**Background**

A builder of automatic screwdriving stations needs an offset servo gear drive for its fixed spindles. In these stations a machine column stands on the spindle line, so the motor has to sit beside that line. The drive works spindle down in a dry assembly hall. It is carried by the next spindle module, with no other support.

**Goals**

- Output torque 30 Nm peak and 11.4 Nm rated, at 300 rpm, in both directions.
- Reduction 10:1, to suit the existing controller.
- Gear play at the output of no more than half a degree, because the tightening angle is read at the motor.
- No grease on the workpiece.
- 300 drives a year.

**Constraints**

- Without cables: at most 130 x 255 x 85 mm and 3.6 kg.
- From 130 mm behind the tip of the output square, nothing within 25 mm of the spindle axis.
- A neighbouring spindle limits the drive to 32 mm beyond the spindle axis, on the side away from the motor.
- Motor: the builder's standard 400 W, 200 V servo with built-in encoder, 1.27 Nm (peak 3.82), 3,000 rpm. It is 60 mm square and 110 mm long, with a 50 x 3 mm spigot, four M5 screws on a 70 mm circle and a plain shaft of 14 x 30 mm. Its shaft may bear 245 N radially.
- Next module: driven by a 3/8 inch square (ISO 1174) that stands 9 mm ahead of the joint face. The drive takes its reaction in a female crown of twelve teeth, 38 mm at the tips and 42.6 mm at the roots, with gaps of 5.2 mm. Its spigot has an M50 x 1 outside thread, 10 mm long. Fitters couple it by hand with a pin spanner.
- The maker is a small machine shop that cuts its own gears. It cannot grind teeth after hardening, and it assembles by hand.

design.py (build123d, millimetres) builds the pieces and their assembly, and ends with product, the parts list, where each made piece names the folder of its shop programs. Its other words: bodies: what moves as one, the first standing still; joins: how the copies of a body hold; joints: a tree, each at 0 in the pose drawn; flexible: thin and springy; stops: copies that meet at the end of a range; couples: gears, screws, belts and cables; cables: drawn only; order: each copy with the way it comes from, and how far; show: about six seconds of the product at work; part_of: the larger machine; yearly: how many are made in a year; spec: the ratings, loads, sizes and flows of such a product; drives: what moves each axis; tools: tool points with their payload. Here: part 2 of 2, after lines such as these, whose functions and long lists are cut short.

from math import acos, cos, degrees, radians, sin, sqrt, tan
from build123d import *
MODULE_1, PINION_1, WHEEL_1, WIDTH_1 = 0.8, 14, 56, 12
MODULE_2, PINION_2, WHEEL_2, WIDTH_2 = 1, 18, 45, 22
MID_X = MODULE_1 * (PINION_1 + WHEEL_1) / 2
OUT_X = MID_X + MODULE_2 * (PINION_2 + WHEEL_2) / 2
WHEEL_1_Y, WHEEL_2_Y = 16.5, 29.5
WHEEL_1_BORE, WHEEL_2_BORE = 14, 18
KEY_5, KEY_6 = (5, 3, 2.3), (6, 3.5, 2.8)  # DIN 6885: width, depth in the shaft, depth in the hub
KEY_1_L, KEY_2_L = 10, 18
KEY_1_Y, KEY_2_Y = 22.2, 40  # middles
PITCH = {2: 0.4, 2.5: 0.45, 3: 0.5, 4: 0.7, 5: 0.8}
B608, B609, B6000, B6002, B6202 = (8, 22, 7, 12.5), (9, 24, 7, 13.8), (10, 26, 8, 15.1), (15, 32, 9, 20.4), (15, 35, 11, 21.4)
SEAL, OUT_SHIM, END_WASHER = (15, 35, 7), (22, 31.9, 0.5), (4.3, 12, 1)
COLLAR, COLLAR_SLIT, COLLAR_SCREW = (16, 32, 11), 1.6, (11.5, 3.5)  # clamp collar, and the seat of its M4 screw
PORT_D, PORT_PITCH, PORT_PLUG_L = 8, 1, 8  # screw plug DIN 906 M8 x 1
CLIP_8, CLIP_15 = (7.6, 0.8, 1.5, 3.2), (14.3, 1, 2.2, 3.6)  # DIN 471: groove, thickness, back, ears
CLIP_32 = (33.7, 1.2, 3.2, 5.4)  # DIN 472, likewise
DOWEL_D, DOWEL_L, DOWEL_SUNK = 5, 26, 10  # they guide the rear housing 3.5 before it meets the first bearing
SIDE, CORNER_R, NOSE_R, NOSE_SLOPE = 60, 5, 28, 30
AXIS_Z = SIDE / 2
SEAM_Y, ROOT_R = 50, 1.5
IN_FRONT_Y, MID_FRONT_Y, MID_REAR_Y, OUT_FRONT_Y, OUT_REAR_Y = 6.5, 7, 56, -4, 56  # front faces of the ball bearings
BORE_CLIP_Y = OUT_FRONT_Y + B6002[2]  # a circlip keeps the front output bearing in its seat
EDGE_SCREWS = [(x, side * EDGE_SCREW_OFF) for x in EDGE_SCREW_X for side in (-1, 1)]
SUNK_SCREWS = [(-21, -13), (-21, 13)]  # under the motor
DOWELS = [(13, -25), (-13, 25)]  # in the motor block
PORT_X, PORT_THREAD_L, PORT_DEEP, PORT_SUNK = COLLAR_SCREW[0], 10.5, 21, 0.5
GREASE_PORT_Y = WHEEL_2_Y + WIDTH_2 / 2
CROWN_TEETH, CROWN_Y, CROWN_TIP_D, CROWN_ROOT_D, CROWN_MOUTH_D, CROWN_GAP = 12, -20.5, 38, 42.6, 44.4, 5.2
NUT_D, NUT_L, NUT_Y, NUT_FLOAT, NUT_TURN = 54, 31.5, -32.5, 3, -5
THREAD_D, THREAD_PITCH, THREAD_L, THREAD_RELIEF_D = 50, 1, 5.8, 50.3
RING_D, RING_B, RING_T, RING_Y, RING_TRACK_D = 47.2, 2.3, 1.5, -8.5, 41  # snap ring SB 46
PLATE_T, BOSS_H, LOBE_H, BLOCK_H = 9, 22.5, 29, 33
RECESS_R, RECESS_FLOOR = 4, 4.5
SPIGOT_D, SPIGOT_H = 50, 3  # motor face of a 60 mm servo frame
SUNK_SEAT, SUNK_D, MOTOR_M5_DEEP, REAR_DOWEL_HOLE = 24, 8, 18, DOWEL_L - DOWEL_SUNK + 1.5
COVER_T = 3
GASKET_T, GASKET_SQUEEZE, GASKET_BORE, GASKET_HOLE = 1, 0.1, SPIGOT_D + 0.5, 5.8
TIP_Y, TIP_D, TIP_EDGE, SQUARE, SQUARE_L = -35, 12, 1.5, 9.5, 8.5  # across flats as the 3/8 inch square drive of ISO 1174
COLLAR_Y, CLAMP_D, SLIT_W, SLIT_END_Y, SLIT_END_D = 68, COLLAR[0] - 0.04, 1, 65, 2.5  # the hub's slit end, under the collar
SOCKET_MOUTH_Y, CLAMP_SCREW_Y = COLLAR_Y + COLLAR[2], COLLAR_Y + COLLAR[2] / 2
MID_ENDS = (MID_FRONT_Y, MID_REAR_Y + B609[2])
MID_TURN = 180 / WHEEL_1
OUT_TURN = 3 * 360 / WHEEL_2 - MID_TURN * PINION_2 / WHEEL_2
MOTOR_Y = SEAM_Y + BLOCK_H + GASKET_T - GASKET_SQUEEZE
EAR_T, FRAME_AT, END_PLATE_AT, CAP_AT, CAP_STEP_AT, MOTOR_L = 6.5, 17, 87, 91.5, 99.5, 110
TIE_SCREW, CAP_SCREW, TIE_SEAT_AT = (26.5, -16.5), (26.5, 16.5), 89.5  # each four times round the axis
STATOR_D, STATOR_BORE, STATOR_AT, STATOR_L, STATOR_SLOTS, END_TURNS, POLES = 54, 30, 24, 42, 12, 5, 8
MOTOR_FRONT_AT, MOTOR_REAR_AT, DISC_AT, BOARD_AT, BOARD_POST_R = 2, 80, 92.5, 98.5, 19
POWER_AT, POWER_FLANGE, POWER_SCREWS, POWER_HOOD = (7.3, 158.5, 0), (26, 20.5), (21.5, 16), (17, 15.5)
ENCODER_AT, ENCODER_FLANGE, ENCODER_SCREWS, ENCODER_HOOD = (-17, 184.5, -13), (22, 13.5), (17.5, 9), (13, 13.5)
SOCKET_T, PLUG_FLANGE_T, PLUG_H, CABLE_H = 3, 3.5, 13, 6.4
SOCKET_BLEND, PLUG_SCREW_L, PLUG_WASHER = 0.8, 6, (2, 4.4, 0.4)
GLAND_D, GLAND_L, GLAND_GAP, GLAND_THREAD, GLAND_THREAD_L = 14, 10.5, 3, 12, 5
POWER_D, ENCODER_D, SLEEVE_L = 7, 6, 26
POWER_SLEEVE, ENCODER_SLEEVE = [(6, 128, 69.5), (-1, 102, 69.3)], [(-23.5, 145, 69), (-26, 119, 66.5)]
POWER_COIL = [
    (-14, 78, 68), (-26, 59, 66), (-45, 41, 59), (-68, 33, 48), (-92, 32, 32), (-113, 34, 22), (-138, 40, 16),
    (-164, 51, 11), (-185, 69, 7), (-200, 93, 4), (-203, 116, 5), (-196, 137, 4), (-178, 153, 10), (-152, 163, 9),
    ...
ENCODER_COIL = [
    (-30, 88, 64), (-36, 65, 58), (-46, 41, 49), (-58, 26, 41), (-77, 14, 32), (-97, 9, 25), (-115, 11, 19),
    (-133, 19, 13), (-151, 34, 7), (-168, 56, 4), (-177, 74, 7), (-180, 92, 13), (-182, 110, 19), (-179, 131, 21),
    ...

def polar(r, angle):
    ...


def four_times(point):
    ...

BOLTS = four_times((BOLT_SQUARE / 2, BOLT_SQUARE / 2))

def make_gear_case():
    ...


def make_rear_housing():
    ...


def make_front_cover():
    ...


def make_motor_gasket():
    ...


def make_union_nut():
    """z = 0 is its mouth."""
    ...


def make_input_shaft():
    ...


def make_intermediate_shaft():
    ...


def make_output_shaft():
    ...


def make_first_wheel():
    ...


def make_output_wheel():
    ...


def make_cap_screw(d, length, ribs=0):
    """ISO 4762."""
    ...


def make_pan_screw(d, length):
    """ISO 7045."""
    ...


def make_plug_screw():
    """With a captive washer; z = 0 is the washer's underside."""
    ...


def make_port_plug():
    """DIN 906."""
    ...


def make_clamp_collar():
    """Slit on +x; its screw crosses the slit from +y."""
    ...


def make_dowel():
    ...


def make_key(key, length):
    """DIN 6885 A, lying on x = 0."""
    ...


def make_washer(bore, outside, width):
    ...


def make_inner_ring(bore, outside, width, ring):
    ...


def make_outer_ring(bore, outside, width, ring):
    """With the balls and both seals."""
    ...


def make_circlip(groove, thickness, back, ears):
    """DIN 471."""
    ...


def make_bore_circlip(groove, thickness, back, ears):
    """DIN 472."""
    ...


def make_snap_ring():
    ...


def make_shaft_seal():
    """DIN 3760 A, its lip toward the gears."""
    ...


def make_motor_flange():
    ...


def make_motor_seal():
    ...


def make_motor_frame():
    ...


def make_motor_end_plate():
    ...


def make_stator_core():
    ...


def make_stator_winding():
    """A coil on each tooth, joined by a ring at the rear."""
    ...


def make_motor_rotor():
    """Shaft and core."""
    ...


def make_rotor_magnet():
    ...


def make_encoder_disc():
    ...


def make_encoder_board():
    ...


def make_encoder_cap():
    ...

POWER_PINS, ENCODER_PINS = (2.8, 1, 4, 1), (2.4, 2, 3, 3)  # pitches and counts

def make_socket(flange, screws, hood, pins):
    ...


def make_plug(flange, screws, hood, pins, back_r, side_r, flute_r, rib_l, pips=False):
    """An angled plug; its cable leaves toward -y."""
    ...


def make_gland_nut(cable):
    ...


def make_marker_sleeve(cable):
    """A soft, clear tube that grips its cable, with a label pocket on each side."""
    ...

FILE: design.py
# ---- Places
def along(x, station, down=0, turn=0):
    """A piece whose z runs rearward, x to the side of the motor axis and down below it."""
    return Location((x, station, AXIS_Z - down), (-90, 0, turn))


def from_below(station, down):
    """A screw that is driven upward through one of the ports."""
    return along(PORT_X, station, down) * Rot(-90, 0, 0)


def on_top(at, x=0, y=0, z=0):
    return Location((at[0], at[1], SIDE), (0, 0, at[2])) * Pos(x, y, z)


def gland_place(at, hood, out=0):
    return on_top(at, 0, -hood[1] / 2 - GLAND_GAP - out, SOCKET_T + CABLE_H) * Rot(90, 0, 0)


def sleeve_place(ends, roll):
    way = Vector(ends[1]) - Vector(ends[0])
    return Plane(ends[0], x_dir=way.cross(Vector(0, 0, 1)), z_dir=way).location * Rot(0, 0, roll)


def corners(spacing):
    return [(i * spacing[0] / 2, k * spacing[1] / 2) for i in (-1, 1) for k in (-1, 1)]


BOARD_POSTS = [polar(BOARD_POST_R, 60 + 120 * k) for k in range(3)]

if __name__ == "__main__":
    motor, dowel, port_plug = along(0, MOTOR_Y), make_dowel(), make_port_plug()
    middle_inner, middle_outer = make_inner_ring(*B609), make_outer_ring(*B609)
    output_inner, output_outer, magnet = make_inner_ring(*B6002), make_outer_ring(*B6002), make_rotor_magnet()
    cover_screw, edge_screw, sunk_screw, motor_screw = make_cap_screw(5, 12), make_cap_screw(4, 16), make_cap_screw(4, 35), make_cap_screw(5, 20)
    tie_screw, cap_screw, board_screw, plug_screw = make_cap_screw(3, 80, ribs=24), make_cap_screw(2.5, 12), make_pan_screw(2, 5), make_plug_screw()
    assembly = Compound(children=[
        along(0, 0) * make_gear_case(),  # Gear case-1
        along(0, SEAM_Y) * make_rear_housing(),  # Rear housing-1
        along(0, 0) * make_front_cover(),  # Front cover-1
        along(0, SEAM_Y + BLOCK_H - GASKET_SQUEEZE / 2) * make_motor_gasket(),  # Motor gasket-1
        along(OUT_X, NUT_Y, turn=NUT_TURN) * make_union_nut(),  # Union nut-1
        along(OUT_X, RING_Y, turn=NUT_TURN) * make_snap_ring(),  # Snap ring-1
        along(OUT_X, CROWN_Y) * make_shaft_seal(),  # Shaft seal-1
        *[along(x, SEAM_Y - DOWEL_SUNK, y) * dowel for x, y in DOWELS],  # Dowel
        *[along(x, -COVER_T, y) * Rot(180, 0, 0) * cover_screw for x, y in BOLTS],  # Cover screw
        *[along(x, SEAM_Y + RECESS_FLOOR, y) * edge_screw for x, y in EDGE_SCREWS],  # Housing screw
        *[along(x, SEAM_Y + SUNK_SEAT, y) * sunk_screw for x, y in SUNK_SCREWS],  # Long housing screw
        *[along(x, MOTOR_Y + EAR_T, y) * motor_screw for x, y in BOLTS],  # Motor screw
        *[from_below(y, SIDE / 2 - PORT_SUNK) * port_plug for y in (GREASE_PORT_Y, CLAMP_SCREW_Y)],  # Port plug

        along(0, 0) * make_input_shaft(),  # Input pinion shaft-1
        along(0, IN_FRONT_Y) * make_inner_ring(*B608),  # Pinion bearing inner-1
        along(0, IN_FRONT_Y) * make_outer_ring(*B608),  # Pinion bearing outer-1
        along(0, IN_FRONT_Y - CLIP_8[1]) * make_circlip(*CLIP_8),  # Pinion circlip-1
        along(0, COLLAR_Y) * make_clamp_collar(),  # Clamp collar-1
        from_below(CLAMP_SCREW_Y, COLLAR_SCREW[1]) * make_cap_screw(4, 12),  # Clamp screw-1

        along(MID_X, 0, turn=MID_TURN) * make_intermediate_shaft(),  # Intermediate pinion shaft-1
        along(MID_X, WHEEL_1_Y, turn=MID_TURN) * make_first_wheel(),  # First wheel-1
        along(MID_X, KEY_1_Y, turn=MID_TURN) * Pos(WHEEL_1_BORE / 2 - KEY_5[1], 0) * make_key(KEY_5, KEY_1_L),  # First wheel key-1
        *[along(MID_X, y) * middle_inner for y in (MID_FRONT_Y, MID_REAR_Y)],  # Intermediate bearing inner
        *[along(MID_X, y) * middle_outer for y in (MID_FRONT_Y, MID_REAR_Y)],  # Intermediate bearing outer
        along(MID_X, MID_ENDS[1]) * make_washer(*END_WASHER),  # End washer-1
        along(MID_X, MID_ENDS[1] + END_WASHER[2]) * make_cap_screw(4, 10),  # End screw-1

        along(OUT_X, 0, turn=OUT_TURN) * make_output_shaft(),  # Output shaft-1
        along(OUT_X, WHEEL_2_Y, turn=OUT_TURN) * make_output_wheel(),  # Output wheel-1
        along(OUT_X, KEY_2_Y, turn=OUT_TURN) * Pos(WHEEL_2_BORE / 2 - KEY_6[1], 0) * make_key(KEY_6, KEY_2_L),  # Output wheel key-1
        *[along(OUT_X, y) * output_inner for y in (OUT_FRONT_Y, OUT_REAR_Y)],  # Output bearing inner
        *[along(OUT_X, y) * output_outer for y in (OUT_FRONT_Y, OUT_REAR_Y)],  # Output bearing outer
        along(OUT_X, OUT_REAR_Y + B6002[2]) * make_circlip(*CLIP_15),  # Output circlip-1
        along(OUT_X, OUT_FRONT_Y - OUT_SHIM[2]) * make_washer(*OUT_SHIM),  # Output shim-1
        along(OUT_X, BORE_CLIP_Y, turn=90) * make_bore_circlip(*CLIP_32),  # Bore circlip-1

        motor * make_motor_flange(),  # Motor flange-1
        along(0, MOTOR_Y - SPIGOT_H) * make_motor_seal(),  # Motor oil seal-1
        motor * make_motor_frame(),  # Motor frame-1
        motor * make_motor_end_plate(),  # Motor end plate-1
        motor * make_stator_core(),  # Motor stator-1
        motor * make_stator_winding(),  # Motor winding-1
        motor * make_motor_rotor(),  # Motor rotor-1
        *[along(0, MOTOR_Y + STATOR_AT, turn=k * 360 / POLES) * magnet for k in range(POLES)],  # Rotor magnet
        along(0, MOTOR_Y + MOTOR_FRONT_AT) * make_inner_ring(*B6202),  # Motor front bearing inner-1
        along(0, MOTOR_Y + MOTOR_FRONT_AT) * make_outer_ring(*B6202),  # Motor front bearing outer-1
        along(0, MOTOR_Y + MOTOR_REAR_AT) * make_inner_ring(*B6000),  # Motor rear bearing inner-1
        along(0, MOTOR_Y + MOTOR_REAR_AT) * make_outer_ring(*B6000),  # Motor rear bearing outer-1
        along(0, MOTOR_Y + MOTOR_REAR_AT + B6000[2]) * make_washer(21, 25.6, 0.6),  # Motor wave washer-1
        *[along(x, MOTOR_Y + TIE_SEAT_AT, y) * tie_screw for x, y in four_times(TIE_SCREW)],  # Motor tie screw
        along(0, MOTOR_Y + DISC_AT) * make_encoder_disc(),  # Encoder disc-1
        along(0, MOTOR_Y + BOARD_AT) * make_encoder_board(),  # Encoder board-1
        *[along(x, MOTOR_Y + BOARD_AT + 1.6, y) * board_screw for x, y in BOARD_POSTS],  # Board screw
        motor * make_encoder_cap(),  # Encoder cap-1
        *[along(x, MOTOR_Y + CAP_STEP_AT, y) * cap_screw for x, y in four_times(CAP_SCREW)],  # Encoder cap screw
        on_top(POWER_AT) * make_socket(POWER_FLANGE, POWER_SCREWS, POWER_HOOD, POWER_PINS),  # Power socket-1
        on_top(ENCODER_AT) * make_socket(ENCODER_FLANGE, ENCODER_SCREWS, ENCODER_HOOD, ENCODER_PINS),  # Encoder socket-1

        on_top(POWER_AT, z=SOCKET_T) * make_plug(POWER_FLANGE, POWER_SCREWS, POWER_HOOD, POWER_PINS, 1.2, 0.8, 3.5, GLAND_GAP),  # Power plug-1
        on_top(ENCODER_AT, z=SOCKET_T) * make_plug(ENCODER_FLANGE, ENCODER_SCREWS, ENCODER_HOOD, ENCODER_PINS, 4, 2.5, 2.35, 1, pips=True),  # Encoder plug-1
        gland_place(POWER_AT, POWER_HOOD) * make_gland_nut(POWER_D),  # Power gland nut-1
        gland_place(ENCODER_AT, ENCODER_HOOD) * make_gland_nut(ENCODER_D),  # Encoder gland nut-1
        *[on_top(at, x, y, SOCKET_T + PLUG_FLANGE_T) * plug_screw
          for at, screws in ((POWER_AT, POWER_SCREWS), (ENCODER_AT, ENCODER_SCREWS)) for x, y in corners(screws)],  # Plug screw
        sleeve_place(POWER_SLEEVE, 25) * make_marker_sleeve(POWER_D),  # Power marker sleeve-1
        sleeve_place(ENCODER_SLEEVE, -20) * make_marker_sleeve(ENCODER_D),  # Encoder marker sleeve-1
    ])


# ---- Product
def copies(name, count):
    return [f"{name}-{k + 1}" for k in range(count)]


def tapped(d, places, mouth, floor):
    return [{"male": False, "d": d, "pitch": PITCH[d], "from": [x, y, mouth], "to": [x, y, floor]} for x, y in places]


def point(place):
    return [round(v, 2) for v in (place.position if isinstance(place, Location) else place)]


def cable(d, finish, places, ways=None):
    """A cable on the frame. It runs smoothly through its places; ways gives its direction at some of them."""
    spots = [Vector(point(p)) for p in places]
    steps = [(b - a).normalized() for a, b in zip(spots, spots[1:])]
    smooth = [a + b for a, b in zip(steps[:1] + steps, steps + steps[-1:])]
    return {"d": d, "finish": finish,
            "through": [["frame", point(p), point(Vector((ways or {}).get(k, w)).normalized())] for k, (p, w) in enumerate(zip(spots, smooth))]}


def plug_cable(d, at, hood, sleeve, coil):
    out, through = (*polar(1, at[2] - 90), 0), Vector(sleeve[1]) - Vector(sleeve[0])
    places = [gland_place(at, hood, -GLAND_GAP), gland_place(at, hood, GLAND_L), sleeve[0], Vector(sleeve[0]) + through / 2, sleeve[1], *coil]
    return cable(d, "#1c2129 rubber", places, {1: out, 2: through, 4: through})


def phase_lead(x, finish):
    """From a pin of the power socket down and forward to the winding's ring."""
    z, ring = AXIS_Z + sqrt(20 ** 2 - x ** 2), MOTOR_Y + STATOR_AT + STATOR_L + END_TURNS
    return cable(1.2, finish, [(x, ring + 5, SIDE), (x, ring + 5, z + 5), (x, ring, z)], {1: (0, 0, -1), 2: (0, -1, 0)})


def plug_piece(name, hood, grams):
    start = -hood[1] / 2 - GLAND_GAP
    return {"bought": name, "material": "PBT-GF30 V0", "finish": PLUG_BLACK, "grams": grams,
            "threads": [{"male": True, "d": GLAND_THREAD, "pitch": 0.75, "from": [0, start, CABLE_H], "to": [0, start - GLAND_THREAD_L, CABLE_H]}]}


def gland_piece(d):
    return {"bought": f"cable gland nut M{GLAND_THREAD} x 0.75 with sealing ring, for {d} mm cable", "material": "PA6", "finish": PLUG_BLACK, "grams": 1,
            "threads": [{"male": False, "d": GLAND_THREAD, "pitch": 0.75, "from": [0, 0, 0], "to": [0, 0, GLAND_THREAD_L + 1]}]}


def motor_piece(material, finish, grams, **more):
    return {"bought": MOTOR, "material": material, "finish": finish, "grams": grams, **more}


def bearing(name, k=1):
    return [f"{name} bearing inner-{k}", f"{name} bearing outer-{k}"]


def put(what, way=None, travel=0):
    step = {"put": what if isinstance(what, list) else [what]}
    return {**step, "from": way, "travel": travel} if way else step


MOTOR = "AC servo motor 200 V 400 W, 1.27 Nm (peak 3.82), 3000 rpm, 60 mm flange, plain shaft, run-out DIN 42955-R, oil seal, 17-bit absolute encoder"
NICKEL, PLUG_BLACK, MOTOR_BLACK = "#c0b9a6 nickel", "#1d212b plastic", "#16191f paint"
GEAR_STEEL, SHAFT_STEEL, NUT_STEEL, ALLOY = "case-hardening steel 16MnCr5", "alloy steel 42CrMo4", "steel C45", "aluminium 7075-T6"
FRONT, REAR, LEFT, ABOVE, BELOW = [0, -1, 0], [0, 1, 0], [-1, 0, 0], [0, 0, 1], [0, 0, -1]
MOTOR_TURNING = ["Motor rotor-1", "Motor front bearing inner-1", "Motor rear bearing inner-1", "Encoder disc-1",
                 *copies("Rotor magnet", POLES)]
MOTOR_STILL = ["Motor flange-1", "Motor frame-1", "Motor end plate-1", "Motor stator-1", "Motor winding-1", "Motor front bearing outer-1",
               "Motor rear bearing outer-1", "Motor wave washer-1", "Encoder board-1", "Encoder cap-1", "Power socket-1", "Encoder socket-1",
               "Motor oil seal-1", *copies("Motor tie screw", 4), *copies("Board screw", 3), *copies("Encoder cap screw", 4)]

product = {
    "name": "Offset servo spindle gear drive, i = 10, 30 Nm",
    "yearly": 300,
    "part_of": "screwdriving spindle",
    "pieces": {
        "Gear case": {"folder": "gear_case", "material": ALLOY, "finish": NICKEL},
        "Rear housing": {"folder": "rear_housing", "material": ALLOY, "finish": NICKEL},
        "Front cover": {"folder": "front_cover", "material": ALLOY, "finish": NICKEL},
        "Motor gasket": {"folder": "motor_gasket", "material": "card", "finish": "#4d6b35 card"},  # oil-proof fibre gasket paper
        "Union nut": {"folder": "union_nut", "material": NUT_STEEL, "finish": NICKEL,
                      "threads": [{"male": False, "d": THREAD_D, "pitch": THREAD_PITCH, "from": [0, 0, 0], "to": [0, 0, THREAD_L]}]},
        "Input pinion shaft": {"folder": "input_shaft", "material": GEAR_STEEL, "finish": "steel"},
        "Intermediate pinion shaft": {"folder": "intermediate_shaft", "material": GEAR_STEEL, "finish": "steel"},
        "First wheel": {"folder": "first_wheel", "material": GEAR_STEEL, "finish": "steel"},
        "Output wheel": {"folder": "output_wheel", "material": GEAR_STEEL, "finish": "steel"},
        "Output shaft": {"folder": "output_shaft", "material": SHAFT_STEEL, "finish": "blackened steel"},

        # All ball bearings are the sealed kind, 2RS
        "Pinion bearing inner": {"bought": "BEARING 608"},
        "Pinion bearing outer": {"bought": "BEARING 608"},
        "Intermediate bearing inner": {"bought": "BEARING 609"},  # each bears 1 kN at 30 N m; its static rating is 1.66 kN
        "Intermediate bearing outer": {"bought": "BEARING 609"},
        "Output bearing inner": {"bought": "BEARING 6002"},
        "Output bearing outer": {"bought": "BEARING 6002"},
        "Clamp collar": {"bought": "slit clamp collar 16 x 32 x 11 for an M4 screw", "material": "steel C45", "finish": "blackened steel", "grams": 46,
                         "threads": [{"male": False, "d": 4, "pitch": PITCH[4], "from": [COLLAR_SCREW[0], -COLLAR_SLIT / 2, COLLAR[2] / 2],
                                      "to": [COLLAR_SCREW[0], -11, COLLAR[2] / 2]}]},
        "Clamp screw": {"bought": "ISO4762 M4x12", "finish": "blackened steel"},  # 12.9 at 4.5 N m: 6 kN hold 8 N m on an oily shaft, twice the motor's peak
        "Port plug": {"bought": "taper screw plug DIN 906 M8x1", "material": "free-cutting steel 11SMnPb30", "finish": "zinc steel", "grams": 2.5,
                      "threads": [{"male": True, "d": PORT_D, "pitch": PORT_PITCH, "from": [0, 0, 0], "to": [0, 0, -PORT_PLUG_L]}]},
        "End washer": {"bought": "large washer DIN 9021 4.3 x 12 x 1", "material": "steel C45", "finish": "zinc steel", "grams": 0.8},
        "Output shim": {"bought": "shim washer DIN 988 22 x 32 x 0.5", "material": "spring steel", "finish": "steel", "grams": 1.7},
        "Pinion circlip": {"bought": "circlip DIN 471 8 x 0.8", "material": "spring steel", "finish": "blackened steel", "grams": 0.2, "flexible": True},
        "Output circlip": {"bought": "circlip DIN 471 15 x 1", "material": "spring steel", "finish": "blackened steel", "grams": 0.7, "flexible": True},
        "Bore circlip": {"bought": "circlip DIN 472 32 x 1.2", "material": "spring steel", "finish": "blackened steel", "grams": 2.2, "flexible": True},
        "Snap ring": {"bought": "snap ring (circlip) for bores SB 46", "material": "spring steel", "finish": "blackened steel", "grams": 3.7, "flexible": True},
        "First wheel key": {"bought": "parallel key DIN 6885 A 5 x 5 x 10", "material": "steel C45", "finish": "steel", "grams": 1.8},
        "Output wheel key": {"bought": "parallel key DIN 6885 A 6 x 6 x 18", "material": "steel C45", "finish": "steel", "grams": 4.7},
        "Shaft seal": {"bought": "radial shaft seal DIN 3760 A 15 x 35 x 7", "material": "rubber NBR", "finish": "#1c2a3a rubber", "grams": 7},
        "Dowel": {"bought": "ISO2338 5x26"},
        # These M4 and M5 screws are grade 8.8, set with medium thread locker
        "Cover screw": {"bought": "ISO4762 M5x12", "finish": "zinc steel"},
        "Housing screw": {"bought": "ISO4762 M4x16", "finish": "zinc steel"},
        "Long housing screw": {"bought": "ISO4762 M4x35", "finish": "zinc steel"},
        "Motor screw": {"bought": "ISO4762 M5x20", "finish": "zinc steel"},
        "End screw": {"bought": "ISO4762 M4x10", "finish": "zinc steel"},
        "Plug screw": {"bought": "pan head screw M2x6 with captive washer", "material": "bolt steel 23MnB4", "finish": "blackened steel", "grams": 0.3,
                       "threads": [{"male": True, "d": 2, "pitch": PITCH[2], "from": [0, 0, 0], "to": [0, 0, PLUG_WASHER[2] - PLUG_SCREW_L]}]},

        "Motor flange": motor_piece("aluminium A380", "aluminium", 120, threads=tapped(3, four_times(TIE_SCREW), FRAME_AT, EAR_T + 1)),
        "Motor frame": motor_piece("aluminium 6063-T6", MOTOR_BLACK, 165),
        "Motor end plate": motor_piece("aluminium A380", "aluminium", 47,
                                       threads=tapped(2.5, four_times(CAP_SCREW), CAP_AT, END_PLATE_AT) + tapped(2, BOARD_POSTS, BOARD_AT, CAP_AT)),
        "Motor stator": motor_piece("electrical steel M270-35A", "steel", 295),
        "Motor winding": motor_piece("copper", "copper", 170),
        "Motor rotor": motor_piece("steel C45", "steel", 250),
        "Rotor magnet": motor_piece("neodymium iron boron", "nickel", 7),
        "Motor oil seal": motor_piece("rubber NBR", "black rubber", 2),
        "Motor front bearing inner": motor_piece("bearing steel 100Cr6", "steel", 14),
        "Motor front bearing outer": motor_piece("bearing steel 100Cr6", "steel", 31),
        "Motor rear bearing inner": motor_piece("bearing steel 100Cr6", "steel", 6),
        "Motor rear bearing outer": motor_piece("bearing steel 100Cr6", "steel", 13),
        "Motor wave washer": motor_piece("spring steel", "blackened steel", 0.4),
        "Motor tie screw": motor_piece("bolt steel 23MnB4", "blackened steel", 5),
        "Board screw": motor_piece("bolt steel 23MnB4", "zinc steel", 0.3),
        "Encoder cap screw": motor_piece("bolt steel 23MnB4", "blackened steel", 0.7),
        "Encoder disc": motor_piece("glass", "chrome", 4),
        "Encoder board": motor_piece("FR4", "#1f6b3a plastic", 6),
        "Encoder cap": motor_piece("PBT-GF30 V0", "#16191f plastic", 23),
        # The sockets' M2 threads are metal inserts, and their pins pass through to the leads
        "Power socket": motor_piece("PBT-GF30 V0", PLUG_BLACK, 5, threads=tapped(2, corners(POWER_SCREWS), SOCKET_T, 0)),
        "Encoder socket": motor_piece("PBT-GF30 V0", PLUG_BLACK, 3, threads=tapped(2, corners(ENCODER_SCREWS), SOCKET_T, 0)),

        "Power plug": plug_piece("angled motor plug, 4 poles, 250 V 9 A, IP65", POWER_HOOD, 9),
        "Encoder plug": plug_piece("angled signal plug, 9 poles, shielded, IP65", ENCODER_HOOD, 6),
        "Power gland nut": gland_piece(POWER_D),
        "Encoder gland nut": gland_piece(ENCODER_D),
        "Power marker sleeve": {"bought": "cable marker sleeve for 7 mm cable", "material": "PVC", "finish": "clear", "grams": 1},
        "Encoder marker sleeve": {"bought": "cable marker sleeve for 6 mm cable", "material": "PVC", "finish": "clear", "grams": 1},
    },
    "bodies": {
        "frame": ["Gear case-1"],
        "output": ["Output shaft-1", "Output wheel-1", "Output wheel key-1", *copies("Output bearing inner", 2), "Output circlip-1"],
        "intermediate": ["Intermediate pinion shaft-1", "First wheel-1", "First wheel key-1", *copies("Intermediate bearing inner", 2),
                         "End washer-1", "End screw-1"],
        "input": ["Input pinion shaft-1", "Pinion bearing inner-1", "Pinion circlip-1", "Clamp collar-1", "Clamp screw-1", *MOTOR_TURNING],
        "nut": ["Union nut-1", "Snap ring-1"],
    },
    "joins": [
        *[[pin, "Gear case-1", "press"] for pin in copies("Dowel", 2)],
        ["Shaft seal-1", "Gear case-1", "press"], ["Pinion bearing inner-1", "Input pinion shaft-1", "press"],
        ["Clamp collar-1", "Input pinion shaft-1", "clamp"], ["Input pinion shaft-1", "Motor rotor-1", "clamp"],
        *[[ring, "Intermediate pinion shaft-1", "press"] for ring in copies("Intermediate bearing inner", 2)],
        *[[ring, "Output shaft-1", "press"] for ring in copies("Output bearing inner", 2)],
        ["First wheel-1", "Intermediate pinion shaft-1", "press"], ["Output wheel-1", "Output shaft-1", "press"],
        ["Pinion circlip-1", "Input pinion shaft-1", "snap"],
        ["Output circlip-1", "Output shaft-1", "snap"], ["Bore circlip-1", "Gear case-1", "snap"], ["Snap ring-1", "Union nut-1", "snap"],
    ],
    # A positive turn of the spindle drives a right-hand screw in.
    "joints": [
        {"name": "spindle", "type": "hinge", "on": "frame", "moves": "output", "at": [OUT_X, WHEEL_2_Y, AXIS_Z], "axis": FRONT},
        {"name": "intermediate", "type": "hinge", "on": "frame", "moves": "intermediate", "at": [MID_X, WHEEL_2_Y, AXIS_Z], "axis": FRONT},
        {"name": "rotor", "type": "hinge", "on": "frame", "moves": "input", "at": [0, COLLAR_Y, AXIS_Z], "axis": FRONT},
        {"name": "nut", "type": "turn-slide", "on": "frame", "moves": "nut", "at": [OUT_X, RING_Y, AXIS_Z], "axis": FRONT, "range": [0, NUT_FLOAT]},
    ],
    "stops": [{"joint": "nut.slide", "at": at, "between": ["Snap ring-1", "Gear case-1"]} for at in (0, NUT_FLOAT)],
    "couples": [
        {"follows": "intermediate", "drive": "spindle", "ratio": -WHEEL_2 / PINION_2, "between": ["Intermediate pinion shaft-1", "Output wheel-1"]},
        {"follows": "rotor", "drive": "intermediate", "ratio": -WHEEL_1 / PINION_1, "between": ["Input pinion shaft-1", "First wheel-1"]},
    ],
    # 1.27 N m x 10 x 0.9 = 11.4 N m rated; the motor's peak gives 34 N m, which the controller limits to 30; 300 rpm
    "drives": [{"joint": "spindle", "by": ["Motor stator-1", "Motor rotor-1"], "rated": 11.4, "peak": 30, "speed": 1800, "brake": False}],
    "tools": [{"on": "Output shaft-1", "at": [OUT_X, TIP_Y, AXIS_Z], "payload_kg": 0}],  # it gives torque only; the stroke module bears the bit
    # Rails, both from the servo amplifier in its cabinet (230 V mains):
    #   U, V, W and earth: 200 V, 2.6 A rated, 8 A peak -> power cable 4 x 0.75 mm2 -> power plug -> three leads to the winding, earth to the frame
    #   5 V, 0.2 A -> shielded encoder cable -> encoder plug -> encoder board; an RS-485 pair returns to the amplifier's encoder input
    # The encoder is absolute over one turn and needs no battery, so the amplifier has the rotor's angle for commutation at power-up.
    # Its plug has 5 V and 0 V on two pins each, data +, data - and the shield; two pins are spare.
    # Both cables end open, to be wired to the amplifier, which has the fuses and the motor's overload protection.
    # There is no brake, fan or other sensor. The stop button acts on the amplifier's two-channel torque-off input.
    "cables": [
        plug_cable(POWER_D, POWER_AT, POWER_HOOD, POWER_SLEEVE, POWER_COIL),
        plug_cable(ENCODER_D, ENCODER_AT, ENCODER_HOOD, ENCODER_SLEEVE, ENCODER_COIL),
        *[phase_lead(POWER_AT[0] + (k - 1.5) * POWER_PINS[0], f"{colour} plastic") for k, colour in enumerate(("red", "white", "blue"))],
        cable(1.2, "green plastic", [(POWER_AT[0] + 1.5 * POWER_PINS[0], y, z) for y, z in
                                     ((POWER_AT[1], SIDE), (POWER_AT[1], SIDE - 5), (MOTOR_Y + END_PLATE_AT - 1.5, SIDE - 13))], {1: (0, 0, -1), 2: REAR}),
        cable(2.5, "grey plastic", [(-13, MOTOR_Y + BOARD_AT + 3, SIDE), (-13, MOTOR_Y + BOARD_AT + 3.6, AXIS_Z + 13.5)]),
    ],
    "order": [
        put("Gear case-1"),
        put(copies("Dowel", 2), REAR, 20),
        put("Output shim-1", REAR, 65),
        put(bearing("Output"), REAR, 65),
        put("Bore circlip-1", REAR, 55),
        put(bearing("Pinion"), REAR, 65),
        # Both wheels, both intermediate bearings and the rear output bearing are pressed on at the bench, with the shaft on an anvil.
        {"group": "intermediate", "steps": [
            put("Intermediate pinion shaft-1"), put("First wheel key-1", point((cos(radians(MID_TURN)), 0, -sin(radians(MID_TURN)))), 10),
            put("First wheel-1", FRONT, 30), put(bearing("Intermediate"), FRONT, 15), put(bearing("Intermediate", 2), REAR, 15),
            put("End washer-1", REAR, 10), put("End screw-1", REAR, 15)]},
        {"group": "output", "steps": [
            put("Output shaft-1"), put("Output wheel key-1", point((cos(radians(OUT_TURN)), 0, -sin(radians(OUT_TURN)))), 10),
            put("Output wheel-1", FRONT, 95), put(bearing("Output", 2), REAR, 20), put("Output circlip-1", REAR, 10)]},
        # The output wheel runs between the first wheel and the rear 609, so the two shafts are meshed from the side and go in together.
        # The intermediate shaft hangs on that wheel and slides into its seat ahead of the press, whose force it does not bear.
        {"group": "gear set", "steps": [put("@output"), put("@intermediate", LEFT, 20)]},
        put("@gear set", REAR, 115),  # a sleeve backs the front bearing's inner ring while the shaft is pressed in
        put("Input pinion shaft-1", REAR, 70),  # its teeth mesh before its journal meets the bearing, which a sleeve backs likewise
        put("Pinion circlip-1", FRONT, 15),
        put("Rear housing-1", REAR, 35),  # on a film of sealant, which is not listed
        put(copies("Housing screw", 4) + copies("Long housing screw", 2), REAR, 50),
        put("Shaft seal-1", FRONT, 25),
        put("Snap ring-1", FRONT, 35),
        put("Union nut-1", FRONT, 40),

        {"group": "collar", "steps": [put("Clamp collar-1"), put("Clamp screw-1", BELOW, 25)]},
        put("@collar", REAR, 25),
        put("Motor gasket-1", REAR, 10),
        put(MOTOR_STILL + MOTOR_TURNING, REAR, 40),
        put(copies("Motor screw", 4), REAR, 130),  # finger-tight at first, with the motor upright
        # The input shaft is pushed home on the motor shaft from the front, and the clamp screw is tightened through its port.
        # A few turns of the spindle let the motor settle in line with the pinion bearing; only then are its screws tightened, crosswise.
        put("Front cover-1", FRONT, 35),  # on a film of sealant
        put(copies("Cover screw", 4), FRONT, 20),
        # 45 g of fluid gear grease, NLGI 00, reach both stages with the spindle pointing down; it is not listed
        put(copies("Port plug", 2), BELOW, 15),
        {"group": "power lead", "steps": [put("Power plug-1"), put("Power gland nut-1", FRONT, 8)]},
        {"group": "encoder lead", "steps": [put("Encoder plug-1"), put("Encoder gland nut-1", [*polar(1, ENCODER_AT[2] - 90), 0], 8)]},
        put("@power lead", ABOVE, 20),
        put("@encoder lead", ABOVE, 20),
        put(copies("Plug screw", 8), ABOVE, 20),
        put(["Power marker sleeve-1", "Encoder marker sleeve-1"], FRONT, 30),  # pushed along the cables from their free ends
    ],
    "show": [
        {"move": {"nut.slide": NUT_FLOAT}, "seconds": 0.4},
        {"move": {"nut.turn": 180}, "seconds": 1},
        {"move": {"spindle": 720}, "seconds": 2.4, "steady": True},
        {"move": {"spindle": 810}, "seconds": 1.2},
        {"move": {"spindle": 720}, "seconds": 0.5},
        {"move": {"nut.turn": 0, "nut.slide": 0}, "seconds": 0.8},
    ],
    "spec": {
        "grams": 3150,
        "size": [None, 229, 76],
        "volts": 200, "watts": 400,
        "loads": [{"joint": "spindle", "newton_metres": 30}],
        "mates": [["Union nut-1", "M50x1"], ["Rear housing-1", "PCD 70"]],
    },
}
